**Kick-off memo: electric tracked crawler chassis**

Growers and grounds contractors want a bare, radio-controlled tracked chassis to carry their sprayers, mowers and load beds over soft or steep ground. They run the machines themselves and pay for the repairs. Their own fitters must therefore be able to change a track, a wheel bearing or a whole drive without cutting or dismantling the frame. We plan 200 a year.

- Payload is 250 kg. Attachments stand on a level frame 640 mm long and 800 mm wide and clamp to its two long sides. The load face is no higher than 550 mm, and nothing on the chassis is higher than 700 mm.
- Drive power is 2 kW continuous at 48 V, for 2 hours at full power.
- It runs on the batteries our customers already stock: 12 V, 100 Ah blocks, 330 x 172 x 213 mm, 32 kg each, with M8 terminals on top.
- Speed is at least 2.5 km/h. It turns on the spot.
- It climbs 15 degrees fully loaded without overheating, and holds there with the power off. A dead machine can be towed.
- Mean ground pressure when loaded is no more than 35 kPa. Ground clearance is at least 80 mm.
- It is no more than 1,200 mm long and 950 mm wide, for field gates and trailers, and no more than 350 kg without payload.
- It works outdoors in rain, mud and dust, and is hosed down.
- Loss of the radio signal must stop it. The machine also carries an emergency stop to IEC 60204-1.

We are a small steel fabrication shop, and castings and gears come from outside. Our tumbler takes pieces up to about 300 mm long. Edges on anything longer have to be broken another way.

The designer's answer:

**Two motors and four batteries in one short hull**

I start with the weight. Four blocks in series give 48 V and weigh about 130 kg. With frame, drives and tracks I estimate 290 kg, so 540 kg loaded, or 5.3 kN. At 35 kPa that needs 0.151 m² of ground contact. Two tracks 150 wide with 663 mm on the ground give 0.199 m², or 27 kPa. The track centres are 696 apart, so contact length over gauge is 0.95, short enough to skid round on the spot.

The drives settle the layout. Each needs 193 mm from the frame's side plate to the motor's face for gears and axle housing, then about 250 mm of motor and fan. Two in line across the hull would need about 890 mm, and there are 510 between the plates. The motors have to pass each other. I use one drive unit for both sides: the right one stands upright behind the load frame and the left one lies forward.

Three batteries go low between the frame's rails, one across the front and two lengthwise. The fourth could follow them at the same level, but it would take the place of the lying motor and its terminal box, and push the drives back by about 150 mm. That breaks the 1,200 mm limit on length. I put it on a shelf above the lying motor instead. The price is that it stands above the load face at the rear.

**Pull on a slope**

On 15 degrees the weight pulls back with 5.3 kN x sin 15° = 1.37 kN. Rolling resistance, taken as a tenth of the load on the ground, adds 0.51 kN, so I need 1.9 kN continuously.

Two brushless motors of 3.2 N m at 3,000 rpm give the 2 kW. The sprocket has ten teeth on a 63.5 pitch, an effective radius of 101 mm. A ratio of 39.5 gives 76 rpm, and 76 x 0.635 m a minute is 2.9 km/h.

A single worm stage would be simpler, but at 65 % efficiency the two tracks would pull only 1.6 kN at the motors' rating, and the motors would overheat on the slope. Three spur stages, 17:71, 19:56 and 19:61, keep about 91 %. That gives 3.2 x 39.5 x 0.91 = 115 N m at each sprocket and 2.3 kN in all. At the controller's 60 A limit each motor gives 8.3 N m, which makes 300 N m and 3 kN a track.

That peak sizes the gears. The last mesh carries 300 / 0.061 = 4.9 kN on teeth of module 2 and 29 wide. By Lewis that is about 270 MPa at the root, so the gears are case-hardened 16MnCr5 with ground bores. The output shaft is 42CrMo4. The sprocket sits 68 mm outside the 6206 bearing, where the shaft is 30 across: 3 kN x 68 mm gives 77 MPa in bending, the torque adds 57 MPa in shear, and together they make about 125 MPa.

Gear case and cover are sand-cast A356. Each half has its joint, bearing seats and dowel holes cut in one set-up, so the shafts stay parallel. The motor's four screws lie outside the gear room, so a motor comes off without splitting the gearbox. The motor housing is a finned extrusion. A shaft fan under a spun cowl blows along the fins, and its blades are radial because the motor runs both ways.

**A frame from sawn tube**

At 200 a year, sawn tube in a welding jig beats folded panels, which need bending and a long seam to close each section. The main rails are 40 x 60 x 2.5 and lie on lower rails, which stand on uprights. With half the payload at the very front of one rail, 1,226 N x 133 mm over a section modulus of 7,800 mm³ is 21 MPa, so bumps have ample margin. Two cross tubes carry the rollers. Their undersides are the lowest points, 96 mm up.

If one roller takes half the loaded machine, 2.65 kN, its stub axle sees 109 MPa at the 20 mm shoulder, 32 mm from the wheel's middle. I make the stubs from 42CrMo4 and preheat them for welding.

The drive plates are 12 mm S355 with a slot open to the rear. The axle housing slides in and takes four M10 bolts. Plates and battery pans are too long for the tumbler, so the mill breaks their edges. The pans are galvanised and bolted on, and can be replaced after an acid spill.

**Changing a track in a field**

The rollers are pairs of dished discs that straddle the track's guide horns. Idler and sprocket are single discs that run between the horns. The idler's axle slides in a box open to the front, 45 mm back to let the horns over its rim and 20 mm forward for wear. An M16 bolt pushes the yoke and a nut locks it, both reached from outside.

In reverse both strands can pull on the idler, 5.9 kN together. The weakest piece in that path is the yoke's 12 mm cross bar. It spans 96 mm between the arms and sees about 170 MPa at the seat for the bolt's tip, so it is S355. A recoil spring would absorb a trapped stone, but it needs length I would have to take from the slide. At walking pace I accept the solid stop.

Rollers and idlers share 6204 bearings and one size of lip seal, so a fitter carries one kit.

**Stopping, holding and towing**

Each motor has a spring-applied 8 N m brake. Through the gears that is 316 N m at the sprocket, or 6.3 kN for both tracks against the 1.37 kN slope pull. A latching lever on each motor lets it off for towing.

The stop button, the transmitter's stop or a lost signal drops the contactor and closes the brakes. Only the transmitter's start brings them back. Controller and switch box sit on one bolted stand between the gearboxes. Motors and brakes connect by keyed plugs, and no cable crosses a moving joint.

**Building it and taking it apart**

The welded frame is coated first, then gets its pans, mats and front rollers. The drives slide in from the rear, left before right. The sprocket's tips reach 6 mm inside the rear roller's outline, between its discs, so those two go on together. Idlers, tracks, stand and batteries follow. The front battery drops in behind its place and slides forward under the cross member.

**Against the brief**

- Payload 250 kg: met with the load standing over the main rails, missed on the wing rails. As sized, these are for clamps and light feet: half the payload in the middle of one gives 1,226 N x 580 mm / 4 over 1,960 mm³ = 91 MPa at rest, and bumps that triple it would bend the rail. They and the short tubes that carry them need a stronger section, worked out for that tripled load in the middle and at a corner, which adds some weight.
- Load frame 640 x 800 at 480 mm: met for size and height. It is not clear all over: the raised battery stands between the rails in the last 45 mm, so a closed floor needs a notch there, and the right battery's slack strap, which stands about 20 mm above the load face, has to be pressed down. The upright motor also limits overhang to the rear.
- Overall height: met, about 625 mm over the raised battery's strap. The stop button will stand higher once it is moved, but below 700.
- Length 1,080 mm, or 1,100 with the idlers fully forward, and width 846 mm: met.
- Mass: about 290 kg estimated, to be weighed.
- 48 V and 2 kW: met by the motors' rating. Whether they hold it continuously is to be tested with the climb.
- Two hours at full power: 100 Ah / 46 A = 2.2 h on nominal capacity. That is thin for lead-acid in the cold, so to be tested.
- Speed 2.9 km/h: met.
- Turning on the spot: opposite track speeds do it. The pull on soft ground is to be tested.
- 15 degree climb: 2.3 kN against 1.9 kN, met on paper. Motor temperature is to be tested.
- Holding with the power off: met. Towing: to be tested, since the left motor's release lever sits deep between the batteries and is hard to reach. It needs a linkage that brings its handle out within reach.
- Ground pressure 27 kPa and clearance 96 mm: met.
- Rain and hosing: drives, wheels and control box are sealed, but the battery terminals are bare, and water or a dropped spanner can bridge them. All eight need insulating covers. To be tested with these on.
- Loss of signal: met.
- Emergency stop: missed on height, and the red button still lacks its yellow background. The button is 411 mm above the ground and the standard asks for 600. It must go up onto a short mast behind the raised battery, between 600 and 700 mm, in a sealed yellow housing, since its contacts leave the control box. That costs attachments some overhang at the rear, and the transmitter's stop remains the operator's main one.
- Changing a track: to be tested. Lifting the 28 mm horns over half the idler's rim takes 28 x π = 88 mm of slack, and the slide gives 2 x 45 = 90 mm.
- Changing bearings and drives without touching the frame: met, but the stand has to come off before a drive, the left drive comes out only after the right one, and a rear roller only together with its sprocket.

One more weak spot: no clamp holds the batteries down. Rubber packers stop them sliding, but not falling out in a rollover. Each needs a hold-down bolted to its pan, worked out with the pan's screws for a rollover; over the low three it must stay below the load face.

The model that follows still lacks all five changes. Stronger wing rails, the raised stop button, terminal covers and battery hold-downs hold up its release; the brake linkage has to be there for the towing test.

design.py (build123d, millimetres) builds the pieces and their assembly, and ends with product, the parts list, where each made piece names the folder of its shop programs. Its other words: bodies: what moves as one, the first standing still; joins: how the copies of a body hold; joints: a tree, each at 0 in the pose drawn; stops: copies that meet at the end of a range; couples: gears, screws, belts and cables; followers: pushed along until they touch; rolls: how it runs on the floor; cables: drawn only; order: each copy with the way it comes from, and how far; show: about six seconds of the product at work; along: threaded on before the wire is fixed; carries: the load of its use; yearly: how many are made in a year; spec: the ratings, loads, sizes and flows of such a product; drives: what moves each axis; tools: tool points with their payload; tolerances: datums, sizes and fits that matter, by piece. Part 1 of 4:

FILE: design.py
"""Electric tracked crawler chassis, 48 V: welded tube frame, two rubber tracks, two geared brushless drives."""
import math

from build123d import *


# x runs from the front of the top frame to the rear. The left side is -y.
SIDES = (-1, 1)
LEAD = 0.5  # chamfer on turned edges
EDGE_BREAK = 0.4  # on the cut edges of plates and pans that are too large to tumble
DEBURR = 0.3  # off the sawn ends of the tubes, by hand, before they go into the welding jig
CENTRE_DEEP = 3.5  # centre holes in the shafts

# ---- Track and wheel centres (x, z)
TRACK_W, TRACK_PITCH, TRACK_LINKS, TRACK_Y = 150, 63.5, 37, 348
TRACK_IN, TRACK_OUT, LUG_H, HORN_H = 9, 12, 15, 28  # rubber inside and outside the cords; tread lugs; guide horns
LUG_FOOT = [(-9, 13), (7, 13), (30, 53), (30, 73), (6, 73), (4, 53), (-6, 43), (-22, 41), (-23, 26), (-11, 22)]  # along, across
LUG_DRAFT, LUG_SHOULDER, LUG_X = 7, 60, 265  # a lug slopes to the edge from its shoulder; one of the top run stands at LUG_X
LUG_RIBS, LUG_RIB_PITCH = 6, 7
TRACK_SEAM, SEAM_LINKS = (2, 0.8), (1, 9, 18, 28, 35)  # mould lines (width, height): one round the middle, and one across ahead of these lugs
TRACK_GRIP = 1  # how far the wheels press into the rubber
HORN_Y, POCKET = 24, (36, 24, 15)  # the sprocket's teeth enter pockets between the cores
ROLLER_R, ROLLER_XS = 80, (406, 735)
ROLLER_Z = ROLLER_R + TRACK_IN + TRACK_OUT + LUG_H
IDLER_R, IDLER_X = 121, 72
IDLER_Z = ROLLER_Z - ROLLER_R + IDLER_R
SPROCKET_X, SPROCKET_Z, SPROCKET_TEETH = 860, 244, 10
SPROCKET_R = SPROCKET_TEETH * TRACK_PITCH / math.tau - TRACK_IN
WHEEL_RIM = 22  # idler and sprocket run between the horns

# ---- Frame. Tube sections are (width, height, wall)
FRAME_L, FRAME_W, FRAME_TOP, BAY_W = 640, 800, 480, 430
RAIL, TOP_TUBE, POST = (40, 60, 2.5), (30, 30, 2), (40, 50, 3)
BEAM, AXLE_TUBE, BEARER = (70, 50, 4), (40, 40, 4), (50, 25, 2)
CAP_T, VENT_D, VENT_AT, PLUG_WELD_D = 2, 5, 25, 10  # vents and plug welds
RAIL_Y = (BAY_W + RAIL[0]) / 2
RAIL_OUT = BAY_W / 2 + RAIL[0]
RAIL_L = FRAME_L - 2 * CAP_T
CROSS_XS = (TOP_TUBE[0] / 2, 570)
WING_XS = (TOP_TUBE[0] / 2, FRAME_L - TOP_TUBE[0] / 2)
WING_END_L, WING_RAIL_L = FRAME_W / 2 - RAIL_OUT - CAP_T, FRAME_L - 2 * TOP_TUBE[0]
SUB_RAIL_X, SUB_RAIL_L = 55, 535
SUB_RAIL_Z = FRAME_TOP - RAIL[1] - POST[1]  # its underside
UPRIGHT_XS = (133, 565, 760)
BEAM_X, BEAM_L, BEAM_Y, AXLE_TUBE_L = 50, 740, 246, 540
BEAM_Z = ROLLER_Z + AXLE_TUBE[1] / 2  # its underside
BEAM_TOP = BEAM_Z + BEAM[1]
UPRIGHT_L = SUB_RAIL_Z - BEAM_TOP
BEARER_L, BEARER_HOLE_Y, NUT_ACCESS_D = 2 * RAIL_OUT, 150, 18  # the trays' nuts sit inside the bearers
TRAY_BEARER_XS, SHELF_BEARER_XS = (80, 305, 485), (617, 700)
TRAY, TRAY_X, TRAY_Z = (550, 410, 36), 237, BEAM_TOP + BEARER[1]
SHELF, SHELF_X, SHELF_Z = (174, 370, 38), 682, 374  # its front and rear walls close on the battery
SHEET_T, SHEET_R, CORNER_GAP = 2, 2, 0.3  # trays and control box
MAT_T, MAT_INSET, MAT_CORNER, MAT_HOLE = 4, 5, 5, 14
PACKER_T, PACKER_INSET, BATTERY_SEAT = 8, 2.5, (327, 169)  # rubber packers keep the batteries from sliding
CLEAR = {3: 3.4, 4: 4.5, 5: 5.5, 6: 6.6, 8: 9, 10: 11}  # clearance holes
PITCH = {3: 0.5, 4: 0.7, 5: 0.8, 6: 1, 8: 1.25, 10: 1.5, 16: 2}

# Drive plate, about the sprocket's axis; the axle housing slides into its slot from the rear
DRIVE_PLATE_T, DRIVE_SLOT, DRIVE_PCD, DRIVE_BOLTS = 12, 77, 100, (90, 150, 210, 270)
DRIVE_PLATE_FRONT, DRIVE_PLATE_REAR, DRIVE_PLATE_JAW = -315, 32, 68
DRIVE_WINDOW, DRIVE_WINDOW_AT = (115, 110), (-197, 36)

# Idler box, about the idler's axis
TENSION = (-45, 20)  # the idler goes back to let the track's horns over its rim, and forward as the track wears
GUIDE_T, GUIDE_IN, GUIDE_H, GUIDE_NOSE = 8, 59, 120, -60
GUIDE_SLOT, GUIDE_SLOT_END = 17, 12 - TENSION[0]  # for the idler's travel
GUIDE_TOP_T, GUIDE_TOP_FRONT, GUIDE_TOP_GAP, GUIDE_TOP_CORNER = 6, -7, (163, 76), 22
YOKE_T, YOKE_W, YOKE_IN, YOKE_HOLE, YOKE_PLAY, YOKE_LEAD = 6, 50, 48, 20.5, 0.5, (12, 2.5)
BRIDGE_AT, BRIDGE_T, BRIDGE_SEAT = IDLER_R + 3, 12, (17, 3)  # the tension bolt's tip lies in the seat
BRIDGE_W = YOKE_W - 2 * YOKE_LEAD[1]
GUIDE_BACK_AT, GUIDE_BACK_T = BRIDGE_AT + BRIDGE_T - TENSION[0], 15
GUIDE_REAR = GUIDE_BACK_AT + 6
GUIDE_FLOOR_T, GUIDE_FLOOR_FRONT, GUIDE_FLOOR_CORNER = 6, -30, 10  # the floor carries the yoke's arms and ties the sides together
GUIDE_FLOOR_GAPS = ((76, 2 * YOKE_IN - 2), (169, 32))  # (end, width), for the idler's hub and its rim
TENSION_BOLT, TENSION_NUT = (16, 100, 24, 10), (16, 24, 14.8)  # ISO 4017 and ISO 4032

# ---- Bearings (bore, outside, width, top of the inner ring), seals (bore, outside) and keys
B6202, B6203, B6204 = (15, 35, 11, 21.4), (17, 40, 12, 24.4), (20, 47, 14, 28.6)
B6205, B6206 = (25, 52, 15, 33.6), (30, 62, 16, 41)
WHEEL_SEAL, MOTOR_SEAL, AXLE_SEAL, SEAL_W = (25, 47), (25, 40), (40, 62), 7
FAN_SEAL, RELEASE_SEAL = (15, 30), (6, 16)
# DIN 6885 keys: width, height, length, depth in the shaft, depth in the hub
KEY_6, KEY_8, KEY_10, ROTOR_KEY = (6, 6, 20, 3.5, 2.8), (8, 7, 50, 4, 3.3), (10, 8, 25, 5, 3.3), (8, 7, 28, 4, 3.3)
# DIN 471 and DIN 472 circlips by seat: thickness, groove diameter, groove width, lug, back
SHAFT_CLIP = {14: (1, 13.4, 1.1, 3.5, 2.1), 20: (1.2, 19, 1.3, 4, 2.6), 25: (1.2, 23.9, 1.3, 4.4, 3), 36: (1.75, 34, 1.85, 5.6, 4)}
BORE_CLIP = {47: (1.75, 49.5, 1.85, 6.4, 4.4), 52: (2, 55, 2.15, 6.7, 4.7), 62: (2, 65, 2.15, 7.3, 5.5)}
RELEASE_CLIP = (0.7, 5, 0.75, 11, 4.1)  # DIN 6799: thickness, groove diameter, groove width, outside, mouth
COLLAR_RING, COLLAR_GROOVE = (20, 1.5), (22.4, 2)  # O-ring (bore, cord) and its groove (diameter, width) in the idler's collars
PRESS, SLIP, K5 = 0.04, 0.04, 0.01  # on the shaft's diameter: gears and rotors, slip fits, turning inner rings
N7 = 0.02  # off the bore of a wheel, which grips its bearings' outer rings

# ---- Road roller, idler and sprocket; z runs outward from the middle of the track
DISC_T, DISC_SEAT, DISC_FLAT_R, DISC_CONE_H, DISC_H, DISC_BEND = 4, 28, 46, 10, 21, 4
HUB_HALF, HUB_BOSS, HUB_SHOULDER, HUB_WAIST = 45, 66, 72, 60
ROLLER_SPAN, ROLLER_SEAL_Z, STUB_IN, STUB_END = 32, -44.5, 60, 36
HUB_CAP_D, SPACER_D, SPACER_BORE = 52, 26, 20.2
IDLER_HUB, IDLER_HUB_HALF, IDLER_NECK, IDLER_SPAN = 62, 45, 27, 34
IDLER_WEB, IDLER_RIM_R, IDLER_HOLES, IDLER_HOLE_D, IDLER_HOLE_R = 8, 109, 5, 44, 71
AXLE_FLATS, AXLE_HALF, AXLE_SHOULDER = 16, GUIDE_IN + GUIDE_T, 58
IDLER_COLLAR_L = YOKE_IN - IDLER_SPAN - YOKE_PLAY
SPROCKET_HUB, SPROCKET_HALF, SPROCKET_WEB, SPROCKET_RIM_R, SPOKES, SPOKE_W = 52, 30, 12, 78, 5, 16
TOOTH_H, TOOTH_ROOT, TOOTH_TIP = 13, 26, 12
DRAFT, CAST_STOCK, CAST_FILLET = 1.5, 2, 4

# ---- Gearbox: origin on the sprocket's axis, X toward the motor, Z outward from the motor's face
GEARBOX_Y = 62
STAGES = ((2, 61, 19), (2, 56, 19), (1.25, 71, 17))  # module, wheel, pinion, from the sprocket to the motor
BACKLASH = 0.08  # of the module, off each gear
SHAFT_XS = [sum(m * (a + b) / 2 for m, a, b in STAGES[:k]) for k in range(4)]
MOTOR_X = SHAFT_XS[3]
RATIO = math.prod(a / b for m, a, b in STAGES)
WHEEL_ZS = ((23, 52), (55, 77), (23, 45))
PINION_ZS = ((22, 53), (54, 78), (22, 46))
WHEEL_BORES, WHEEL_KEYS = (36, 22, 22), (KEY_10, KEY_6, KEY_6)
CASE_R, CASE_WALL, CASE_FLOOR, CASE_JOINT, CASE_LIP = (69, 51), 6, 7, 50, 9
COVER_TOP, COVER_SLOPE, COVER_BOSS_Z = 99, ((190, 99), (260, 64)), 105
EAR_OUT, EAR_R, CASE_EAR_H, COVER_EAR_H, SPOT_FACE = 14, 9, 15, 10, 1.5
CASE_SEAT_Z, COVER_SEAT_Z, BOSS_WALL, END_FLOAT = 21, 80, 7, 0.3  # the inner faces of the bearings
DOWEL, DOWEL_HOLES = (6, 20), (5.97, 6.05)  # the case grips the dowels, the cover slips over them
BREATHER_AT, BREATHER_D = (178, -36), 12
LEVEL_AT, DRAIN_AT, PORT_D, PORT_FACE = (125, 30), (-44, 44), 10, 16  # filled to the level plug, the input gear dips 15, upright or lying
COVER_RIBS, RIB_W, RIB_R = (62, 118, 158), 7, 81  # their angles to both sides of X
MOTOR_PILOT, MOTOR_PCD, MOTOR_BOSS_R, MOTOR_THREAD = 50, 134, 8, 11.5  # the motor's screws pass outside the gear room
AXLE_PILOT, AXLE_PCD = 58, 80
AXLE_BORE, AXLE_FOOT, AXLE_WAIST, AXLE_FLANGE, AXLE_NOSE = 50, (100, 18), 64, (120, 18), 76
AXLE_FACE = RAIL_OUT - GEARBOX_Y  # against the drive plate
AXLE_SEAT_Z, AXLE_END = 210, 238
SPROCKET_AT = TRACK_Y - GEARBOX_Y
SHAFT_NUT, SHAFT_WASHER_T, SHAFT_PIN, SHAFT_END = (20, 1.5, 30, 16), 3, (4, 30), 338  # thread, pitch, flats, height
SHAFT_NUT_Z = SPROCKET_AT + SPROCKET_HALF + SHAFT_WASHER_T
SHAFT_PIN_Z = SHAFT_NUT_Z + 12.5

# ---- Motor: Z as in the gearbox, so that it lies at -Z
SHIELD_D, SHIELD_T, HOUSING_L = 156, 20, 172
HOUSING_END = -SHIELD_T - HOUSING_L
HOUSING_BORE, HOUSING_R, FIN_R, FINS, FIN_T = 123, 67, 77, 48, (2.6, 2)
PAD_ANGLES, PAD_WS, PAD_R, PLATE_HOLE_ZS = (-15, 180), (24, 40), 74, (-75, -160)  # rating plate and terminal box
TIE_PCD, TIE_BOSS_R, TIE_DEEP = 143, 6, 14
NOTCHES, NOTCH_R, NOTCH_W, NOTCH_CORNER, NOTCH_DEEP = 12, 70, 30, 6, 5  # ribs stand between them on the front shield's rim
TERMINAL_Z, WINDOW, TERMINAL_BOX, TERMINAL_ROOM = -126, (44, 26), (68, PAD_WS[1], 32), (52, 30, 29)
WINDOW_CORNER, TERMINAL_CORNER, TERMINAL_GASKET_T, TERMINAL_GAP = 6, 4.5, 1, 0.8
TERMINAL_SCREW_AT, TERMINAL_THREAD, RELEASE_HOLE = 30, 9, 6.5
SOCKET_H, SOCKET_PITCH, MOTOR_SOCKET, BRAKE_SOCKET = 17, 1.5, (11.5, 20, 6), (-14, 16, 6)  # along the box, thread, its length
MOTOR_PLUG, BRAKE_PLUG = (9, 62), (-4.5, 55)  # from the wall to the mated plug's nose, and its length
RELEASE_Z, RELEASE_LEVER, RELEASE_RS = -174, (55, 12, 5), (50, 59, 86)  # the spindle's tip, the brake's boss and the lever
RELEASE_FLATS, RELEASE_CLIP_R = (4, 7), 60  # across the spindle's flats, and their length; its clip lies inside the housing's bore
STATOR_D, STATOR_BORE, STATOR_Z, STACK, WINDING, SLOTS = 125, 70, -88, 40, 18, 18
STATOR_SEAT, SHIELD_REGISTER = STATOR_D + 0.06, STATOR_D - 0.04  # the stator is bonded in
ROTOR_D, ROTOR_BORE, POLES, MAGNET, MAGNET_Z = 69, 30, 16, (25, 40, 4), -124
# Timing: a key clocks the rotor and a flat the magnet ring, both on a north pole; a pin clocks the stator to the Hall board
MAGNET_FLAT, STATOR_PIN, STATOR_PIN_Z = 11, (4, 14), -72
FRONT_SEAT_Z, FRONT_REGISTER, PILOT_H, REAR_REGISTER = -4, 6, 6, 4
REAR_D, REAR_T, SCALLOP_R, SCALLOP_AT = 160.2, 14, 14, 81  # cooling air passes the scallops
REAR_FACE, REAR_BACK = HOUSING_END + REAR_REGISTER, HOUSING_END - REAR_T
REAR_BOSS_D, REAR_BOSS_Z = 42, REAR_BACK - 3  # takes the fan end's seal
BRAKE_D, BRAKE_L, BRAKE_PCD, BRAKE_BORE, BRAKE_PLATE, BRAKE_HUB = 103, 49.8, 90, 19, 7, (30, 20)
BRAKE_LEAD_Z, BRAKE_LEAD_R = -142, 58
HALL_R, HALL_SPAN, HALL_POST_R, HALL_POST_ANGLE, HALL_POST_L = (14, 60), 90, 55.5, 36, 60
HALL_SENSOR_R, HALL_SENSOR_STEP, HALL_PLUG_R, BOARD_T = 17.5, 30, 51, 1.6  # 240 electrical degrees apart
FAN_D, FAN_Z, FAN_H, FAN_WALL, FAN_BLADES, FAN_SEAT, FAN_FLAT, MOTOR_SHAFT_END = 130, -211, 24, 2.4, 9, 14, 5.5, -241
FAN_PLAY, FAN_FILLET, FAN_HUB_FILLET = 0.1, FAN_WALL / 2, 1.5
COWL_D, COWL_T, COWL_Z, COWL_H, COWL_FACE_R, COWL_CONE_H, COWL_BEND = 164, 1.5, -251, 61, 62, 13, 4
COWL_SCREW_Z, COWL_EYE = HOUSING_END - REAR_T / 2, 8
GRID_HOLE, GRID_PITCH, GRID_R = 8, 11, 51
GRID_CORNER = 1.6  # the grid's corners are round
GRID_RING = (59.3, 2, 0.4)

# ---- Batteries: origin under the middle, terminals toward -Y
BATTERY, BATTERY_CASE_H, BATTERY_BAND_H = (330, 172, 213), 180, 12
POST_AT, POST_D, POST_H, PAD, STRAP_W, STRAP_Y = (139, -41), 16, 8, (32, 23), 25, 7
LOW_BATTERY_Z, HIGH_BATTERY_Z = TRAY_Z + SHEET_T + MAT_T, SHELF_Z + SHEET_T + MAT_T
BATTERIES = (((64, 15, LOW_BATTERY_Z), 90), ((333, -78, LOW_BATTERY_Z), 180),
             ((333, 109, LOW_BATTERY_Z), 0), ((SHELF_X, 0, HIGH_BATTERY_Z), -90))  # front, left, right, raised
STRAP_ARCHES = ((100, 42), (110, 30), (-100, 66), (-70, 30))  # where each strap stands up, and how far
LUG_T, LUG_L, LUG_BARREL = 2, 30, 7.5  # cable lug for 16 mm2
TAP_FUSE, CHARGE_FUSE = (31, 10), (36, 11)  # fuse holders on a ring tongue: length, height
FUSE_AT, CHARGE_PLUG_AT = (800, 212, 500), (828, 230, 450)  # both hang in their leads

# ---- Stand between the gearboxes, inside the tracks' outline: X is the height over the floor, Z runs forward from its back
BRACKET, BRACKET_T, BRACKET_X = (80, 100, 36), 3, ROLLER_XS[1] + AXLE_TUBE[0] / 2
BRACKET_NUT_XS, BRACKET_NUT_Z = (780, 818), 116
STAND_X, STAND_PLAY, STAND_FORK = 884, 0.2, (274, 58)  # the box's glands stand in the fork
STAND_W = BRACKET[1] + 2 * (BRACKET_T + STAND_PLAY)
STAND_CHEEK = [(135, 10), (102, 49), (102, 116), (130, 116), (343, 22)]  # (X, Z); the foot follows the tracks' ramp
CONTROLLER, CONTROLLER_AT, CONTROLLER_SCREWS = (132, 92, 28), 206, (106, 68)
CONTROLLER_FINS = (11, 104, 2.2, 50)  # number, length, thickness, height
CONTROLLER_SOCKET_X, SINK_D = 52, 9.2
CONTROLLER_SOCKETS = {"left motor": (-36, 19), "minus": (-18, 13), "control": (0, 13), "plus": (18, 13), "right motor": (36, 19)}  # Y, diameter

# ---- Control box: origin amid the outside of its back; X up, Y to the left, Z toward the lid at the rear
BOX, BOX_LIP, BOX_Z = (156, 116, 92), 20, 294
GASKET_T, LID_GAP, LID_NUT_D = 3, 2, 7.1  # the lid stops on its nuts, and squeezes the foam by a third
BOX_BOLTS = [(x, s * 37) for x in (-7, 41) for s in SIDES]
LID_SCREWS = [(s * (BOX[0] / 2 - 12), y) for s in SIDES for y in (-44, 0, 44)]
STOP_AT, RECEIVER_AT = (-12, 71), (-43, 71)
ISOLATOR_AT, CONTACTOR_AT = (49, 51), (4, 51)  # (X, Z) on the left wall, under the motor
PANEL_HOLE, AERIAL_HOLE = 22.3, 6.5  # IEC 60947-5-1 push-button hole; SMA bulkhead
STUD_SPAN, STUD_SEAT, CONTACTOR_SCREWS, BUS_BAR_W, BUS_BAR_T = 22, 38, 28, 18, 3
BUS_BAR_SPAN = ISOLATOR_AT[0] - CONTACTOR_AT[0] - STUD_SPAN
GLAND_D, GLAND_H, GLAND_THREAD, GLAND_Y = 16, 25, 8, BOX[1] / 2 - STUD_SEAT - LUG_BARREL / 2
GLANDS = {"plus in": (ISOLATOR_AT[0] + STUD_SPAN / 2, GLAND_Y), "plus out": (CONTACTOR_AT[0] - STUD_SPAN / 2, GLAND_Y),
          "left brake": (49, -GLAND_Y), "right brake": (21, -GLAND_Y), "control": (-7, -GLAND_Y)}  # (X, Y) in the back
STOP_BOARD, STOP_BOARD_X, STANDOFF_H = (100, 56), -46, 10
STOP_BOARD_HOLES = [(s * 45, y) for s in SIDES for y in (-6, 22)]
STOP_BOARD_PLUGS = {"taps": (-34, 21), "contactor": (-21, 21), "stop": (-6.5, 21), "radio": (10.5, 21), "control": (29.5, 21),
                    "left brake": (29, -21), "right brake": (41, -21)}
CLINCH = (6, 11, 4, 8.7)  # thread, body, height, hole
STANDOFF_D = 4.2

UP, DOWN = (Align.CENTER, Align.CENTER, Align.MIN), (Align.CENTER, Align.CENTER, Align.MAX)


# ======================================================================== sketches that pieces share
def polar(r, angle):
    return r * math.cos(math.radians(angle)), r * math.sin(math.radians(angle))


def square_pattern(pcd):
    """Four holes at 45 degrees to the axes."""
    return [polar(pcd / 2, 45 + 90 * k) for k in range(4)]


def grid_pattern(size, at=(0, 0)):
    return [(at[0] + a * size[0] / 2, at[1] + b * size[1] / 2) for a in SIDES for b in SIDES]


def steps(z, *lengths):
    """The (radius, z) corners of a row of (diameter, end) lengths that starts at z."""
    corners = []
    for d, end in lengths:
        corners += [(d / 2, z), (d / 2, end)]
        z = end
    return corners


def half_section(outside, inside=None, lead=LEAD):
    """Half of a turned piece, with a lead-in chamfer on every square outer corner."""
    ring = outside + (inside[::-1] if inside else [(0, outside[-1][1]), (0, outside[0][1])])
    ring = [Vector(corner) for corner in ring]
    points = []
    for before, corner, after in zip(ring[-1:] + ring, ring, ring[1:] + ring[:1]):
        into, away = corner - before, after - corner
        if lead and corner.X > 0 and min(into.length, away.length) > 0.1 and into.normalized().cross(away.normalized()).Z > 0.999:
            cut = min(lead, 0.4 * into.length, 0.4 * away.length)
            points += [corner - into.normalized() * cut, corner + away.normalized() * cut]
        else:
            points.append(corner)
    with BuildSketch(Plane.XZ) as section:
        Polygon(*points, align=None)
    return section.sketch


def sleeve_section(bore, outside, length, lead=LEAD, z=0):
    return half_section(steps(z, (outside, z + length)), steps(z, (bore, z + length)), lead)


def shaft_groove(seat, z, way=1):
    """Groove for a DIN 471 circlip that starts at z."""
    _, d, width, _, _ = SHAFT_CLIP[seat]
    return sleeve_section(d, seat + 2, width, 0, min(z, z + way * width))


def bore_groove(seat, z, way=1):
    """Groove for a DIN 472 circlip that starts at z."""
    _, d, width, _, _ = BORE_CLIP[seat]
    return sleeve_section(seat - 2, d, width, 0, min(z, z + way * width))


def centre_hole(z, way):
    """60 degree centre in a shaft's end face, which looks along 'way'."""
    with BuildSketch(Plane.XZ) as section:
        Polygon((0, z), (CENTRE_DEEP * math.tan(math.radians(30)), z), (0, z - way * CENTRE_DEEP), align=None)
    return section.sketch


def centred_shaft(profile):
    """A shaft that is turned and ground between centres."""
    with BuildPart() as shaft:
        revolve(half_section(profile))
        for (_, z), way in zip((profile[0], profile[-1]), SIDES):
            revolve(centre_hole(z, way), mode=Mode.SUBTRACT)
    return shaft.part


def key_seat(key, d, z):
    """Floor of a shaft's keyway, on the +X side and centred at z."""
    width, _, length, deep, _ = key
    with BuildSketch(Plane.YZ.offset(d / 2 - deep)) as seat:
        with Locations((0, z)):
            SlotOverall(length, width, rotation=90)
    return seat.sketch


def keyway(key, d):
    """A hub's keyway, on the +X side."""
    with BuildSketch() as way:
        Rectangle(d / 2 + key[4], key[0], align=(Align.MIN, Align.CENTER))
    return way.sketch


def tooth_gaps(module, teeth, z):
    """The gaps of a 20 degree involute gear that has a tooth on +X."""
    pitch, angle = module * teeth / 2, math.radians(20)
    base, root, tip = pitch * math.cos(angle), pitch - 1.25 * module, pitch + 1.25 * module

    def flank(r):
        roll = math.acos(base / r)
        half = (math.pi / 2 + BACKLASH) / teeth + math.tan(roll) - roll - math.tan(angle) + angle
        return Vector(polar(r, math.degrees(half)))

    start = max(base + 0.02, pitch - 0.85 * module)
    foot, middle, top = flank(start), flank(0.4 * start + 0.6 * pitch + 0.2 * module), flank(tip)
    floor = Vector(root, 0.3 * module)
    with BuildSketch(Plane.XY.offset(z)) as gaps:
        with BuildSketch(mode=Mode.PRIVATE) as gap:
            with BuildLine():
                side = ThreePointArc(foot, middle, top)
                TangentArc(foot, floor, tangent=-(side % 0))
                mirror(about=Plane.XZ)
                Line(floor, (floor.X, -floor.Y))
                Line(top, (top.X, -top.Y))
            make_face()
        with PolarLocations(0, teeth, start_angle=180 / teeth):
            add(gap.sketch_local)
    return gaps.sketch


def channel(width, depth, t, r, lip=0):
    """Section of a bent U with its web on the X axis; lips turn inward."""
    height = depth if lip else 2 * depth
    with BuildSketch() as section:
        with Locations((0, height / 2)):
            RectangleRounded(width, height, r + t)
            RectangleRounded(width - 2 * t, height - 2 * t, r, mode=Mode.SUBTRACT)
        with Locations((0, depth - t if lip else depth)):
            Rectangle(width - 2 * lip, height, align=(Align.CENTER, Align.MIN), mode=Mode.SUBTRACT)
    return section.sketch


def spun_section(hole, corners, t, bend):
    """Wall of a spun dish whose inside runs from the centre hole through the corners."""
    with BuildSketch(Plane.XZ) as section:
        with BuildLine():
            FilletPolyline((hole / 2, 0), *corners, radius=bend)
            offset(amount=t, side=Side.RIGHT)
        make_face()
    return section.sketch


def hexagon(flats, z=0):
    with BuildSketch(Plane.XY.offset(z)) as shape:
        RegularPolygon(flats / 2, 6, major_radius=False)
    return shape.sketch


# ======================================================================== frame
def tube(section, length, holes=None):
    """Rectangular tube along X. Holes are (x, diameter, through both walls); else it has one vent underneath."""
    width, height, wall = section
    with BuildPart() as part:
        with BuildSketch(Plane.YZ):
            RectangleRounded(width, height, 1.5 * wall)
            RectangleRounded(width - 2 * wall, height - 2 * wall, 0.5 * wall, mode=Mode.SUBTRACT)
        extrude(amount=length / 2, both=True)
        chamfer([edge for end in part.faces().filter_by(Plane.YZ) for edge in end.outer_wire().edges()], DEBURR)
        for x, d, through in holes or vent(length):
            with Locations((x, 0, -height / 2)):
                Cylinder(d / 2, height if through else wall, align=UP, mode=Mode.SUBTRACT)
    return part.part


def vent(length):
    return [(VENT_AT - length / 2, VENT_D, False)]


BEARER_HOLES = [(s * BEARER_HOLE_Y, d, through) for d, through in ((CLEAR[6], True), (NUT_ACCESS_D, False)) for s in SIDES]
AXLE_TUBE_HOLES = [(s * (AXLE_TUBE_L / 2 - STUB_IN + 15), PLUG_WELD_D, False) for s in SIDES]


def make_main_rail():
    return tube(RAIL, RAIL_L)


def make_cross_member():
    return tube(TOP_TUBE, BAY_W)


def make_wing_end():
    return tube(TOP_TUBE, WING_END_L)


def make_wing_rail():
    return tube(TOP_TUBE, WING_RAIL_L)


def make_sub_rail():
    return tube(POST, SUB_RAIL_L)


def make_upright():
    return tube(POST, UPRIGHT_L)


def make_side_beam():
    return tube(BEAM, BEAM_L)


def make_axle_tube():
    return tube(AXLE_TUBE, AXLE_TUBE_L, AXLE_TUBE_HOLES)


def make_bearer():
    return tube(BEARER, BEARER_L, BEARER_HOLES)


def tube_cap(section):
    """Closes a tube's end; it is a little smaller, so that the weld grinds flush."""
    width, height, wall = section
    with BuildPart() as cap:
        with BuildSketch():
            RectangleRounded(width - 1, height - 1, 1.5 * wall - 0.5)
        extrude(amount=CAP_T)
    return cap.part


def make_rail_cap():
    return tube_cap(RAIL)


def make_wing_cap():
    return tube_cap(TOP_TUBE)


def make_post_cap():
    return tube_cap(POST)


def make_beam_cap():
    return tube_cap(BEAM)


def make_stub_axle():
    tube_end = AXLE_TUBE_L / 2 - TRACK_Y
    with BuildPart() as stub:
        revolve(half_section(steps(tube_end - STUB_IN, (AXLE_TUBE[0] - 2 * AXLE_TUBE[2] - 0.5, tube_end), (38, -HUB_HALF - 3),
                                   (WHEEL_SEAL[0], -ROLLER_SPAN), (B6204[0] - SLIP, STUB_END))))
        revolve(shaft_groove(B6204[0], ROLLER_SPAN), mode=Mode.SUBTRACT)
        revolve(centre_hole(STUB_END, 1), mode=Mode.SUBTRACT)
    return stub.part


def drive_plate_blank():
    foot, top = BEAM_TOP - SPROCKET_Z, SHELF_Z - SPROCKET_Z
    beam_end = BEAM_X + BEAM_L + CAP_T - SPROCKET_X
    with BuildPart() as plate:
        with BuildSketch() as outline:
            Polygon((DRIVE_PLATE_FRONT, foot), (beam_end + 8, foot), (-30, -DRIVE_PLATE_JAW), (DRIVE_PLATE_REAR, -DRIVE_PLATE_JAW),
                    (DRIVE_PLATE_REAR, DRIVE_PLATE_JAW), (-15, DRIVE_PLATE_JAW), (-120, top), (DRIVE_PLATE_FRONT, top), align=None)
            fillet(outline.vertices(), 10)
            with Locations((DRIVE_PLATE_REAR, 0)):
                SlotCenterToCenter(2 * DRIVE_PLATE_REAR, DRIVE_SLOT, mode=Mode.SUBTRACT)
            fillet([v for v in outline.vertices().group_by(Axis.X)[-1] if abs(v.Y) < DRIVE_SLOT / 2 + 1], 5)
            with Locations(DRIVE_WINDOW_AT):
                RectangleRounded(*DRIVE_WINDOW, 20, mode=Mode.SUBTRACT)
        extrude(amount=DRIVE_PLATE_T)
    return plate.part


def make_drive_plate():
    with BuildPart() as plate:
        add(drive_plate_blank())
        chamfer(plate.faces().filter_by(Plane.XY).edges(), EDGE_BREAK)
        with Locations(*[polar(DRIVE_PCD / 2, a) for a in DRIVE_BOLTS]):
            Hole(CLEAR[10] / 2)
    return plate.part


def make_guide_side():
    half = GUIDE_H / 2
    with BuildPart() as side:
        with BuildSketch() as outline:
            Polygon((GUIDE_REAR, -half), (GUIDE_REAR, half), (-20, half), (GUIDE_NOSE, 35), (GUIDE_NOSE, -35), (-20, -half), align=None)
            fillet(outline.vertices().sort_by(Axis.X)[:4], 20)
            with Locations((GUIDE_NOSE, 0)):  # the flats of the idler's axle slide here
                SlotOverall(2 * (GUIDE_SLOT_END - GUIDE_NOSE), GUIDE_SLOT, mode=Mode.SUBTRACT)
            fillet([v for v in outline.vertices().group_by(Axis.X)[0] if abs(v.Y) < GUIDE_SLOT], 4)
        extrude(amount=GUIDE_T)
    return side.part


def make_guide_back():
    with BuildPart() as back:
        with BuildSketch():
            RectangleRounded(2 * GUIDE_IN, GUIDE_H, 2)
            Circle(TENSION_BOLT[0] / 2, mode=Mode.SUBTRACT)  # M16
        extrude(amount=GUIDE_BACK_T)
    return back.part


def make_guide_top():
    length, width = GUIDE_TOP_GAP
    with BuildPart() as top:
        with BuildSketch() as outline:
            with Locations((GUIDE_TOP_FRONT, 0)):
                Rectangle(GUIDE_REAR - GUIDE_TOP_FRONT, 2 * (GUIDE_IN + GUIDE_T), align=(Align.MIN, Align.CENTER))
                RectangleRounded(2 * length, width, GUIDE_TOP_CORNER, mode=Mode.SUBTRACT)  # the idler stands through it
            ends = outline.vertices().group_by(Axis.X)
            fillet(ends[0] + ends[-1], 3)
        extrude(amount=GUIDE_TOP_T)
    return top.part


def make_guide_floor():
    with BuildPart() as floor:
        with BuildSketch() as outline:
            with Locations((GUIDE_FLOOR_FRONT, 0)):
                Rectangle(GUIDE_BACK_AT - GUIDE_FLOOR_FRONT, 2 * GUIDE_IN, align=(Align.MIN, Align.CENTER))
                for end, width in GUIDE_FLOOR_GAPS:
                    RectangleRounded(2 * (end - GUIDE_FLOOR_FRONT), width, GUIDE_FLOOR_CORNER, mode=Mode.SUBTRACT)
            ends = outline.vertices().group_by(Axis.X)
            fillet(ends[0] + ends[-1], 3)
        extrude(amount=GUIDE_FLOOR_T)
    return floor.part


def make_box_bracket():
    length, width, depth = BRACKET
    with BuildPart() as bracket:
        extrude(Plane.YZ * channel(width, depth, BRACKET_T, BRACKET_T), amount=length)
        with BuildSketch(Plane.XZ):
            with Locations(*[(x - BRACKET_X, BEAM_Z - BRACKET_NUT_Z) for x in BRACKET_NUT_XS]):
                Circle(CLINCH[3] / 2)
        extrude(amount=width, both=True, mode=Mode.SUBTRACT)
    return bracket.part


def pan(size, lip=0):
    """Folded pan with relieved corners; the walls at the ends of X may have lips."""
    length, width, depth = size
    bend, short = SHEET_R + SHEET_T, 2 * (SHEET_T + CORNER_GAP)
    with BuildPart() as part:
        extrude(Plane.XZ * channel(length, depth, SHEET_T, SHEET_R, lip), amount=width / 2 - bend, both=True)
        extrude(Plane.YZ * channel(width, depth, SHEET_T, SHEET_R), amount=length / 2 - bend, both=True)
        with Locations((0, 0, bend + 1)):  # above the bends the walls reach into the corners
            with GridLocations(0, width - SHEET_T, 1, 2):
                Box(length - short, SHEET_T, depth - bend - 1, align=UP)
            with GridLocations(length - SHEET_T, 0, 2, 1):
                Box(SHEET_T, width - short, depth - (bend + 1) * (2 if lip else 1), align=UP)
    return part.part


TRAY_HOLES = [(x - TRAY_X, s * BEARER_HOLE_Y) for x in TRAY_BEARER_XS for s in SIDES]
SHELF_HOLES = [(x - SHELF_X, s * BEARER_HOLE_Y) for x in SHELF_BEARER_XS for s in SIDES]


def battery_pan(size, holes):
    with BuildPart() as part:
        add(pan(size))
        rim = part.edges().group_by(Axis.Z)[-1].filter_by(lambda e: e.length > 2 * SHEET_T)
        ends = [e for e in part.edges().filter_by(Axis.Z).group_by(SortBy.LENGTH)[-1]
                if any(math.isclose(2 * abs(at), side) for at, side in zip(e.center(), size[:2]))]  # the walls' outer corners
        chamfer([*rim, *ends], EDGE_BREAK)
        with Locations(*holes):
            Hole(CLEAR[6] / 2)
    return part.part


TRAY_MAT, SHELF_MAT = [tuple(side - 2 * MAT_INSET for side in size[:2]) for size in (TRAY, SHELF)]


def battery_mat(size, holes):
    with BuildPart() as mat:
        with BuildSketch():
            RectangleRounded(*size, MAT_CORNER)
            with Locations(*holes):  # the screws' heads lie below the batteries
                Circle(MAT_HOLE / 2, mode=Mode.SUBTRACT)
        extrude(amount=MAT_T)
    return mat.part


def make_battery_tray():
    return battery_pan(TRAY, TRAY_HOLES)


def make_battery_shelf():
    return battery_pan(SHELF, SHELF_HOLES)


def make_tray_mat():
    return battery_mat(TRAY_MAT, TRAY_HOLES)


def make_shelf_mat():
    return battery_mat(SHELF_MAT, SHELF_HOLES)


TRAY_PACKER = tuple(side - 2 * PACKER_INSET for side in TRAY[:2])
TRAY_SEATS = [((x - TRAY_X, y), BATTERY_SEAT[::-1] if turn % 180 else BATTERY_SEAT) for (x, y, _), turn in BATTERIES[:3]]
SHELF_PACKER = (SHELF_MAT[0], (SHELF[1] - BATTERY_SEAT[0]) / 2 - PACKER_INSET)


def packer(size, seats=()):
    with BuildPart() as part:
        with BuildSketch():
            RectangleRounded(*size, MAT_CORNER)
            for at, seat in seats:
                with Locations(at):
                    RectangleRounded(*seat, MAT_CORNER, mode=Mode.SUBTRACT)
        extrude(amount=PACKER_T)
    return part.part


def make_tray_packer():
    return packer(TRAY_PACKER, TRAY_SEATS)


def make_shelf_packer():
    return packer(SHELF_PACKER)


# ======================================================================== track
WRAPS = [((SPROCKET_X, SPROCKET_Z), SPROCKET_R + TRACK_IN), ((IDLER_X, IDLER_Z), IDLER_R + TRACK_IN),
         ((ROLLER_XS[1], ROLLER_Z), ROLLER_R + TRACK_IN)]  # the cords' circles, counter-clockwise


def run_angles():
    """For each wheel, the angle at which the track leaves it."""
    return [math.degrees(math.atan2(b[1] - a[1], b[0] - a[0]) - math.acos((ra - rb) / math.dist(a, b)))
            for (a, ra), (b, rb) in zip(WRAPS, WRAPS[1:] + WRAPS[:1])]


def track_stretches():
    """The line of the cords as (length, centre, radius, first angle, turn), from the start of the top run."""
    leave, stretches = run_angles(), []
    for k, ((a, ra), (b, rb)) in enumerate(zip(WRAPS, WRAPS[1:] + WRAPS[:1])):
        turn = (leave[(k + 1) % 3] - leave[k]) % 360
        stretches += [(math.sqrt(math.dist(a, b) ** 2 - (ra - rb) ** 2), a, ra, leave[k], 0), (rb * math.radians(turn), b, rb, leave[k], turn)]
    return stretches


def track_link(k):
    """Point and outward angle of the cords at link k; pockets lie at half links."""
    stretches = track_stretches()
    loop = sum(stretch[0] for stretch in stretches)
    way = (SPROCKET_X - LUG_X + k * loop / TRACK_LINKS) % loop
    for length, centre, r, angle, turn in stretches:
        if way <= length:
            angle += turn * way / length
            return Vector(centre) + Vector(polar(r, angle)) + Vector(polar(0 if turn else way, angle + 90)), angle
        way -= length


def track_loop(out):
    """All that lies within 'out' of the cords."""
    leave = run_angles()
    with BuildSketch() as loop:
        with BuildLine():
            for k, (centre, r) in enumerate(WRAPS):
                turn = (leave[k] - leave[k - 1]) % 360
                wrap = ThreePointArc(*[Vector(centre) + Vector(polar(r + out, leave[k - 1] + turn * n / 2)) for n in range(3)])
                following, rf = WRAPS[(k + 1) % 3]
                Line(wrap @ 1, Vector(following) + Vector(polar(rf + out, leave[k])))
        make_face()
    return loop.sketch


def link_planes(shift):
    """At each link: Z outward, X along the track, Y across it."""
    return [Plane(origin=point, x_dir=polar(1, angle - 90), z_dir=polar(1, angle))
            for point, angle in (track_link(k + shift) for k in range(TRACK_LINKS))]


def make_track():
    top, sunk = TRACK_OUT + LUG_H, 6
    with BuildPart() as lugs:
        with BuildSketch(Plane.XY.offset(TRACK_OUT - sunk)):
            Polygon(*LUG_FOOT, align=None)
        extrude(amount=LUG_H + sunk, taper=LUG_DRAFT)
        split(bisect_by=Plane(origin=(0, LUG_SHOULDER, top), z_dir=(0, 3, 2)), keep=Keep.BOTTOM)
        with Locations((0, LUG_SHOULDER - 1 - LUG_RIBS * LUG_RIB_PITCH / 2, top)):
            with GridLocations(0, LUG_RIB_PITCH, 1, LUG_RIBS):
                Box(TRACK_PITCH, 2, 3, mode=Mode.SUBTRACT)
        mirror(about=Plane.XZ)
    with BuildPart() as horns:
        with BuildSketch(Plane.XY.offset(-TRACK_IN + 2)):
            with GridLocations(0, 2 * HORN_Y, 1, 2):
                Rectangle(30, 22)
        extrude(amount=-HORN_H - 2, taper=13)
    with BuildPart() as track:
        extrude(track_loop(TRACK_OUT) - track_loop(-TRACK_IN - TRACK_GRIP), amount=TRACK_W / 2, both=True)
        for end in (0, -1):  # the band thins toward its edges
            edge = track.faces().sort_by(Axis.Z)[end]
            chamfer(edge.edges(), 4, 18, reference=edge)
        extrude(track_loop(TRACK_OUT + TRACK_SEAM[1]) - track_loop(0), amount=TRACK_SEAM[0] / 2, both=True)
        with Locations(*[link_planes(0.42)[k].offset(TRACK_OUT - 2) for k in SEAM_LINKS]):
            Box(TRACK_SEAM[0], TRACK_W - 40, 2 + 1.5 * TRACK_SEAM[1], align=UP)
        with Locations(*[plane.offset(-TRACK_IN + POCKET[2]) for plane in link_planes(0.5)]):
            Box(POCKET[0], POCKET[1], POCKET[2] + 4, align=DOWN, mode=Mode.SUBTRACT)
        with Locations(*link_planes(0)):
            add([horns.part, lugs.part])
        Box(2 * SPROCKET_X, LUG_H, TRACK_W, align=(Align.MIN, Align.MAX, Align.CENTER), mode=Mode.SUBTRACT)  # the floor flattens the lugs
    return track.part


# ======================================================================== rollers, idlers and sprockets
DISC_INSIDE = [(DISC_FLAT_R, 0), (ROLLER_R - DISC_T, DISC_CONE_H), (ROLLER_R - DISC_T, DISC_H)]
DISC_HOLE = HUB_BOSS + 0.3


def make_roller_disc():
    with BuildPart() as disc:
        revolve(spun_section(DISC_HOLE, DISC_INSIDE, DISC_T, DISC_BEND))
    return disc.part


def make_roller_hub():
    half = [(HUB_WAIST / 2, DISC_SEAT - 10), (HUB_SHOULDER / 2, DISC_SEAT - 3), (HUB_SHOULDER / 2, DISC_SEAT), (HUB_BOSS / 2, DISC_SEAT),
            (HUB_BOSS / 2, HUB_HALF)]
    with BuildPart() as hub:
        revolve(half_section([(r, -z) for r, z in half[::-1]] + half, lead=0))
        fillet([e for e in hub.edges().filter_by(GeomType.CIRCLE) if e.radius > HUB_WAIST / 2 and abs(e.arc_center.Z) > HUB_HALF - 1], 5)
        revolve(sleeve_section(B6204[1] - N7, 2 * HUB_BOSS, 2 * HUB_HALF, z=-HUB_HALF), mode=Mode.INTERSECT)
        for way in SIDES:
            revolve(bore_groove(B6204[1], way * ROLLER_SPAN, way), mode=Mode.SUBTRACT)
        with Locations(Plane.YZ):  # M6 for the grease nipple
            Cylinder(3, HUB_WAIST, align=UP, mode=Mode.SUBTRACT)
    return hub.part


def sleeve(bore, outside, length, lead=LEAD):
    with BuildPart() as part:
        revolve(sleeve_section(bore, outside, length, lead))
    return part.part


def make_roller_spacer():
    return sleeve(SPACER_BORE, SPACER_D, 2 * (ROLLER_SPAN - B6204[2]))


def make_idler_spacer():
    return sleeve(SPACER_BORE, SPACER_D, 2 * (IDLER_SPAN - B6204[2]))


def make_idler_collar():
    """The lip seal runs on it; an O-ring seals it to the axle and keeps it from turning."""
    groove, width = COLLAR_GROOVE
    with BuildPart() as collar:
        revolve(sleeve_section(B6204[0], WHEEL_SEAL[0], IDLER_COLLAR_L))
        with Locations((0, 0, IDLER_COLLAR_L / 2)):
            Cylinder(groove / 2, width, mode=Mode.SUBTRACT)
    return collar.part


def make_sprocket_spacer():
    return sleeve(B6206[0] + 0.05, AXLE_SEAL[0], SPROCKET_AT - SPROCKET_HALF - AXLE_SEAT_Z - B6206[2])


def wheel_section(hub_r, hub_half, web, rim_r, outside_r):
    """Half of a cast wheel: hub, web and rim, drafted from the middle."""
    lean = math.tan(math.radians(DRAFT))
    half = [(outside_r - lean * WHEEL_RIM / 2, WHEEL_RIM / 2), (rim_r + 1, WHEEL_RIM / 2), (rim_r, web / 2),
            (hub_r + lean * (hub_half - web / 2), web / 2), (hub_r, hub_half), (0, hub_half)]
    with BuildSketch(Plane.XZ) as section:
        Polygon(*[(r, -z) for r, z in half[::-1]], (outside_r, 0), *half, align=None)
        fillet([v for v in section.vertices() if abs(abs(v.Y) - web / 2) < 0.01], CAST_FILLET - 1)
    return section.sketch


def idler_casting():
    with BuildPart() as casting:
        revolve(wheel_section(IDLER_HUB / 2 + CAST_STOCK, IDLER_HUB_HALF + CAST_STOCK, IDLER_WEB, IDLER_RIM_R, IDLER_R + CAST_STOCK + 0.5))
        with PolarLocations(IDLER_HOLE_R, IDLER_HOLES):
            for turn in (0, 180):
                Cone(IDLER_HOLE_D / 2, IDLER_HOLE_D / 2 + 0.5, IDLER_WEB, rotation=(turn, 0, 0), align=UP, mode=Mode.SUBTRACT)
    return casting.part


def make_idler():
    hub, rim = IDLER_HUB / 2, IDLER_R
    half = [(rim, WHEEL_RIM / 2 - 1), (rim - 3, WHEEL_RIM / 2 + 2), (rim - 3, IDLER_NECK), (hub, IDLER_NECK), (hub, IDLER_HUB_HALF)]
    with BuildPart() as idler:
        add(idler_casting())
        revolve(half_section([(r, -z) for r, z in half[::-1]] + half, steps(-IDLER_HUB_HALF, (B6204[1] - N7, IDLER_HUB_HALF))), mode=Mode.INTERSECT)
        for way in SIDES:
            revolve(bore_groove(B6204[1], way * IDLER_SPAN, way), mode=Mode.SUBTRACT)
    return idler.part


def make_idler_axle():
    with BuildPart() as axle:
        revolve(half_section(steps(-AXLE_HALF, (B6204[0] - SLIP, AXLE_HALF))))
        revolve(centre_hole(AXLE_HALF, 1), mode=Mode.SUBTRACT)
        for way in SIDES:
            revolve(shaft_groove(B6204[0], way * (YOKE_IN + YOKE_T + YOKE_PLAY), way), mode=Mode.SUBTRACT)
        with Locations(*[(0, a * (AXLE_FLATS / 2 + 5), b * (AXLE_SHOULDER + 5)) for a in SIDES for b in SIDES]):
            Box(B6204[0], 10, 10, mode=Mode.SUBTRACT)
    return axle.part


def make_tension_arm():
    tail, half = BRIDGE_AT + BRIDGE_T, YOKE_W / 2
    with BuildPart() as arm:
        with BuildSketch():
            Circle(half)
            upper = [(0, half), (tail - YOKE_LEAD[0], half), (tail, BRIDGE_W / 2)]  # the tail leads onto the guide's floor
            Polygon(*[(x, -y) for x, y in upper], *upper[::-1], align=None)
            Circle(YOKE_HOLE / 2, mode=Mode.SUBTRACT)
        extrude(amount=YOKE_T)
    return arm.part


def make_tension_bridge():
    with BuildPart() as bridge:
        Box(2 * YOKE_IN, BRIDGE_W, BRIDGE_T, align=UP)
        with Locations((0, 0, BRIDGE_T)):
            Hole(BRIDGE_SEAT[0] / 2, BRIDGE_SEAT[1])
    return bridge.part


def sprocket_casting():
    tip = SPROCKET_R + TOOTH_H
    with BuildSketch() as teeth:
        Circle(SPROCKET_R - 0.1)
        with PolarLocations((SPROCKET_R - 2 + tip) / 2, SPROCKET_TEETH):
            Polygon(*[(x * (TOOTH_H + 2) / 2, y / 2) for x, y in ((-1, -TOOTH_ROOT), (1, -TOOTH_TIP), (1, TOOTH_TIP), (-1, TOOTH_ROOT))], align=None)
        fillet([v for v in teeth.vertices() if abs(v.Y) > 0.01], CAST_FILLET)
    with BuildSketch() as windows:
        Circle(SPROCKET_RIM_R - CAST_FILLET)
        Circle(SPROCKET_HUB / 2 + 2 * CAST_FILLET, mode=Mode.SUBTRACT)
        with PolarLocations(SPROCKET_RIM_R / 2, SPOKES):
            Rectangle(SPROCKET_RIM_R, SPOKE_W, mode=Mode.SUBTRACT)
        fillet(windows.vertices(), 2 * CAST_FILLET)
    with BuildPart() as casting:
        extrude(teeth.sketch, amount=SPROCKET_HALF + CAST_STOCK, taper=DRAFT)
        extrude(Plane.XY.offset(WHEEL_RIM / 2) * windows.sketch, amount=WHEEL_RIM / 2, dir=(0, 0, -1), taper=DRAFT, mode=Mode.SUBTRACT)
        mirror(about=Plane.XY)
        revolve(wheel_section(SPROCKET_HUB / 2, SPROCKET_HALF + CAST_STOCK, SPROCKET_WEB, SPROCKET_RIM_R, tip + 2), mode=Mode.INTERSECT)
    return casting.part

def make_sprocket():
    with BuildPart() as sprocket:
        add(sprocket_casting())
        revolve(sleeve_section(B6206[0], 3 * SPROCKET_R, 2 * SPROCKET_HALF, z=-SPROCKET_HALF), mode=Mode.INTERSECT)
        extrude(keyway(KEY_8, B6206[0]), amount=SPROCKET_HALF, both=True, mode=Mode.SUBTRACT)
    return sprocket.part


# ======================================================================== gearbox
CASE_TANGENT = math.degrees(math.acos((CASE_R[0] - CASE_R[1]) / MOTOR_X))


def case_point(along, angle, out):
    """A point 'out' from the gear room's wall, 'along' of the way from the sprocket's axis to the motor's."""
    x, y = polar(CASE_R[0] + along * (CASE_R[1] - CASE_R[0]) + out, angle)
    return along * MOTOR_X + x, y


SCREW_EARS = [(along, s * angle) for along, angle in ((0, 135), (0, 88), (0.5, CASE_TANGENT), (1, 70)) for s in SIDES]
DOWEL_EARS = [(0, 112), (0.78, -CASE_TANGENT)]
CASE_SCREWS = [case_point(*ear, EAR_OUT) for ear in SCREW_EARS]
CASE_DOWELS = [case_point(*ear, EAR_OUT) for ear in DOWEL_EARS]
CASE_BEARINGS = [(SHAFT_XS[0], B6205), (SHAFT_XS[1], B6203), (SHAFT_XS[2], B6203)]
COVER_BEARINGS = CASE_BEARINGS[1:]
MOTOR_HOLES = [polar(MOTOR_PCD / 2, 60 * k - 90) for k in range(6)]  # four are used, whichever way round the motor sits
MOTOR_SCREWS = [(MOTOR_X + x, y) for x, y in MOTOR_HOLES[:4]]
AXLE_SCREWS = [polar(AXLE_PCD / 2, 22.5 + 45 * k) for k in range(8)]
COVER_FLOOR = COVER_TOP - CASE_FLOOR
CASE_PARTING, COVER_PARTING = CASE_JOINT + CAST_STOCK, CASE_JOINT - CAST_STOCK


def relief(bearing):
    """Diameter that clears the turning inner ring."""
    return bearing[1] - 8


def case_outline(out, z, ears=False):
    with BuildSketch(Plane.XY.offset(z)) as outline:
        with BuildLine():
            big = CenterArc((0, 0), CASE_R[0] + out, CASE_TANGENT, 360 - 2 * CASE_TANGENT)
            small = CenterArc((MOTOR_X, 0), CASE_R[1] + out, -CASE_TANGENT, 2 * CASE_TANGENT)
            Line(big @ 1, small @ 0)
            Line(small @ 1, big @ 0)
        make_face()
        if ears:
            for ear in SCREW_EARS + DOWEL_EARS:
                SlotCenterPoint(case_point(*ear, EAR_OUT - 8), case_point(*ear, EAR_OUT), 2 * EAR_R)
            offset(amount=CAST_FILLET)  # out and back: this rounds the ears' roots
            offset(amount=-CAST_FILLET)
    return outline.sketch


def flange_root(casting, z):
    """The edges where the wall rises from the flange."""
    flange = [face for face in casting.faces().filter_by(Plane.XY) if abs(face.center().Z - z) < 0.01][0]
    return flange.inner_wires()[0].edges()


def boss(r, height, pocket_r=0, pocket=0):
    """Cast boss on z = 0, drafted, with a filleted foot and a pocket under its bearing seat."""
    lean = math.tan(math.radians(2))
    foot = r + lean * height
    hollow = [(pocket_r, height), (pocket_r - lean * pocket, height - pocket), (0, height - pocket)] if pocket else [(0, height)]
    with BuildPart() as part:
        with BuildSketch(Plane.XZ) as section:
            Polygon((0, -1), (foot + CAST_FILLET, -1), (foot + CAST_FILLET, 0), (foot, 0), (r, height), *hollow, align=None)
            fillet([v for v in section.vertices() if math.dist((v.X, v.Y), (foot, 0)) < 0.01], CAST_FILLET - 1)
        revolve()
    return part.part


def bearing_boss(bearing, height):
    return boss(bearing[1] / 2 + BOSS_WALL, height + CAST_STOCK, bearing[1] / 2 - CAST_STOCK - 0.5, bearing[2])


def bearing_bore(bearing):
    """Seat, lead-in and relief, from a boss face on z = 0 downward."""
    r, deep = bearing[1] / 2, bearing[2] + END_FLOAT
    with BuildPart() as bore:
        revolve(half_section([(relief(bearing) / 2, -deep - 1), (relief(bearing) / 2, -deep), (r, -deep), (r, -LEAD), (r + LEAD, 0),
                              (r + BOSS_WALL + 1, 0), (r + BOSS_WALL + 1, CAST_STOCK)], lead=0))
    return bore.part


def case_room():
    with BuildPart() as room:
        extrude(case_outline(0, CASE_PARTING), amount=CASE_FLOOR - CASE_PARTING, taper=DRAFT)
        fillet(room.edges().group_by(Axis.Z)[0], CAST_FILLET - 1)
    return room.part


def case_casting():
    with BuildPart() as casting:
        extrude(case_outline(CASE_WALL, CASE_PARTING), amount=-CASE_PARTING - CAST_STOCK, taper=DRAFT)
        fillet(casting.edges().group_by(Axis.Z)[0], CASE_WALL + CAST_STOCK)
        extrude(case_outline(CASE_LIP, CASE_PARTING, ears=True), amount=-CASE_EAR_H - CAST_STOCK, taper=DRAFT)
        fillet(flange_root(casting, CASE_JOINT - CASE_EAR_H), 2)
        with BuildSketch(Plane.XY.offset(CASE_PARTING)):
            for x, y in MOTOR_HOLES[:4]:
                SlotCenterPoint((MOTOR_X + 0.85 * x, 0.85 * y), (MOTOR_X + x, y), 2 * MOTOR_BOSS_R)
        extrude(amount=-CASE_PARTING - CAST_STOCK, taper=DRAFT)
        add(case_room(), mode=Mode.SUBTRACT)
        for x, bearing in CASE_BEARINGS:
            with Locations((x, 0, CASE_FLOOR)):
                add(bearing_boss(bearing, CASE_SEAT_Z - CASE_FLOOR))
    return casting.part


def make_gear_case():
    with BuildPart() as case:
        add(case_casting())
        extrude(case_outline(2 * EAR_OUT, 0), amount=CASE_JOINT, mode=Mode.INTERSECT)
        for x, bearing in CASE_BEARINGS:
            with Locations((x, 0, CASE_SEAT_Z)):
                add(bearing_bore(bearing), mode=Mode.SUBTRACT)
        with Locations((MOTOR_X, 0, 0)):
            Cylinder(MOTOR_PILOT / 2, CASE_FLOOR, align=UP, mode=Mode.SUBTRACT)
        with Locations(*MOTOR_SCREWS):
            Hole(CLEAR[6] / 2)
        with Locations(*[(x, y, CASE_JOINT) for x, y in CASE_SCREWS]):  # M6
            Hole(3)
        with Locations(*CASE_DOWELS):
            Hole(DOWEL_HOLES[0] / 2)
    return case.part


def cover_shell(out, top, inset):
    """The cover's outside or inside: drafted from the joint, and sloped off at the motor's end."""
    (x0, z0), (x1, z1) = COVER_SLOPE
    slope = Plane(origin=(x0, 0, z0), z_dir=(z0 - z1, 0, x1 - x0)).offset(-inset)
    with BuildPart() as shell:
        extrude(case_outline(out, COVER_PARTING), amount=top - COVER_PARTING, taper=DRAFT)
        split(bisect_by=slope, keep=Keep.BOTTOM)
        fillet([e for e in shell.edges() if min(v.Z for v in e.vertices()) > CASE_JOINT and
                (abs(e.center().Z - top) < 0.01 or abs(slope.to_local_coords(e @ 0.5).Z) < 0.01)], CAST_FILLET - 1 + out / 2)
    return shell.part


def cover_ribs():
    """They rise from the joint, and run in over the top to the axle's boss."""
    boss_r = AXLE_FOOT[0] / 2
    with BuildPart() as ribs:
        with BuildSketch(Plane.XY.offset(COVER_PARTING)):
            with Locations(*[Rot(0, 0, s * angle) * Pos((boss_r - 8 + RIB_R) / 2, 0) for angle in COVER_RIBS for s in SIDES]):
                SlotOverall(RIB_R - boss_r + 8, RIB_W)
        extrude(amount=COVER_BOSS_Z - 0.5 - COVER_PARTING, taper=DRAFT)
        revolve(half_section([(RIB_R + 1, COVER_PARTING), (RIB_R + 1, COVER_TOP - 7), (RIB_R - 8, COVER_TOP + 2), (boss_r - 2, COVER_BOSS_Z - 1)], lead=0),
                mode=Mode.INTERSECT)
    return ribs.part


def cover_casting():
    with BuildPart() as casting:
        add(cover_shell(CASE_WALL, COVER_TOP, 0))
        extrude(case_outline(CASE_LIP, COVER_PARTING, ears=True), amount=COVER_EAR_H + CAST_STOCK + SPOT_FACE, taper=DRAFT)
        fillet(flange_root(casting, CASE_JOINT + COVER_EAR_H + SPOT_FACE), 2)
        add(cover_ribs())
        add(cover_shell(0, COVER_FLOOR, CASE_WALL), mode=Mode.SUBTRACT)
        with Locations((0, 0, COVER_TOP)):
            add(boss(AXLE_FOOT[0] / 2, COVER_BOSS_Z + CAST_STOCK - COVER_TOP))
        with Locations((0, 0, COVER_FLOOR)):
            Cone(AXLE_PILOT / 2 - CAST_STOCK - 0.7, AXLE_PILOT / 2 - CAST_STOCK, 20, align=UP, mode=Mode.SUBTRACT)
        for x, bearing in COVER_BEARINGS:
            with Locations(Location((x, 0, COVER_FLOOR), (180, 0, 0))):
                add(bearing_boss(bearing, COVER_FLOOR - COVER_SEAT_Z))
    return casting.part


def make_gear_cover():
    with BuildPart() as cover:
        add(cover_casting())
        extrude(case_outline(2 * EAR_OUT, CASE_JOINT), amount=COVER_BOSS_Z - CASE_JOINT, mode=Mode.INTERSECT)
        for x, bearing in COVER_BEARINGS:
            with Locations(Location((x, 0, COVER_SEAT_Z), (180, 0, 0))):
                add(bearing_bore(bearing), mode=Mode.SUBTRACT)
        Hole(AXLE_PILOT / 2)
        with Locations(*[Location((x, y, COVER_FLOOR), (180, 0, 0)) for x, y in AXLE_SCREWS]):
            CounterBoreHole(CLEAR[8] / 2, 8, SPOT_FACE)
        with Locations(*[(x, y, CASE_JOINT + COVER_EAR_H + SPOT_FACE) for x, y in CASE_SCREWS]):
            CounterBoreHole(CLEAR[6] / 2, 6, SPOT_FACE)
        with Locations(*CASE_DOWELS):
            Hole(DOWEL_HOLES[1] / 2)
        with Locations((*BREATHER_AT, COVER_TOP)):  # M12 x 1.5
            CounterBoreHole(BREATHER_D / 2, 10, SPOT_FACE, depth=CASE_FLOOR)
        with Locations((*LEVEL_AT, COVER_TOP), (*DRAIN_AT, COVER_TOP)):  # M10 x 1
            CounterBoreHole(PORT_D / 2, PORT_FACE / 2, SPOT_FACE, depth=CASE_FLOOR + 3)
    return cover.part
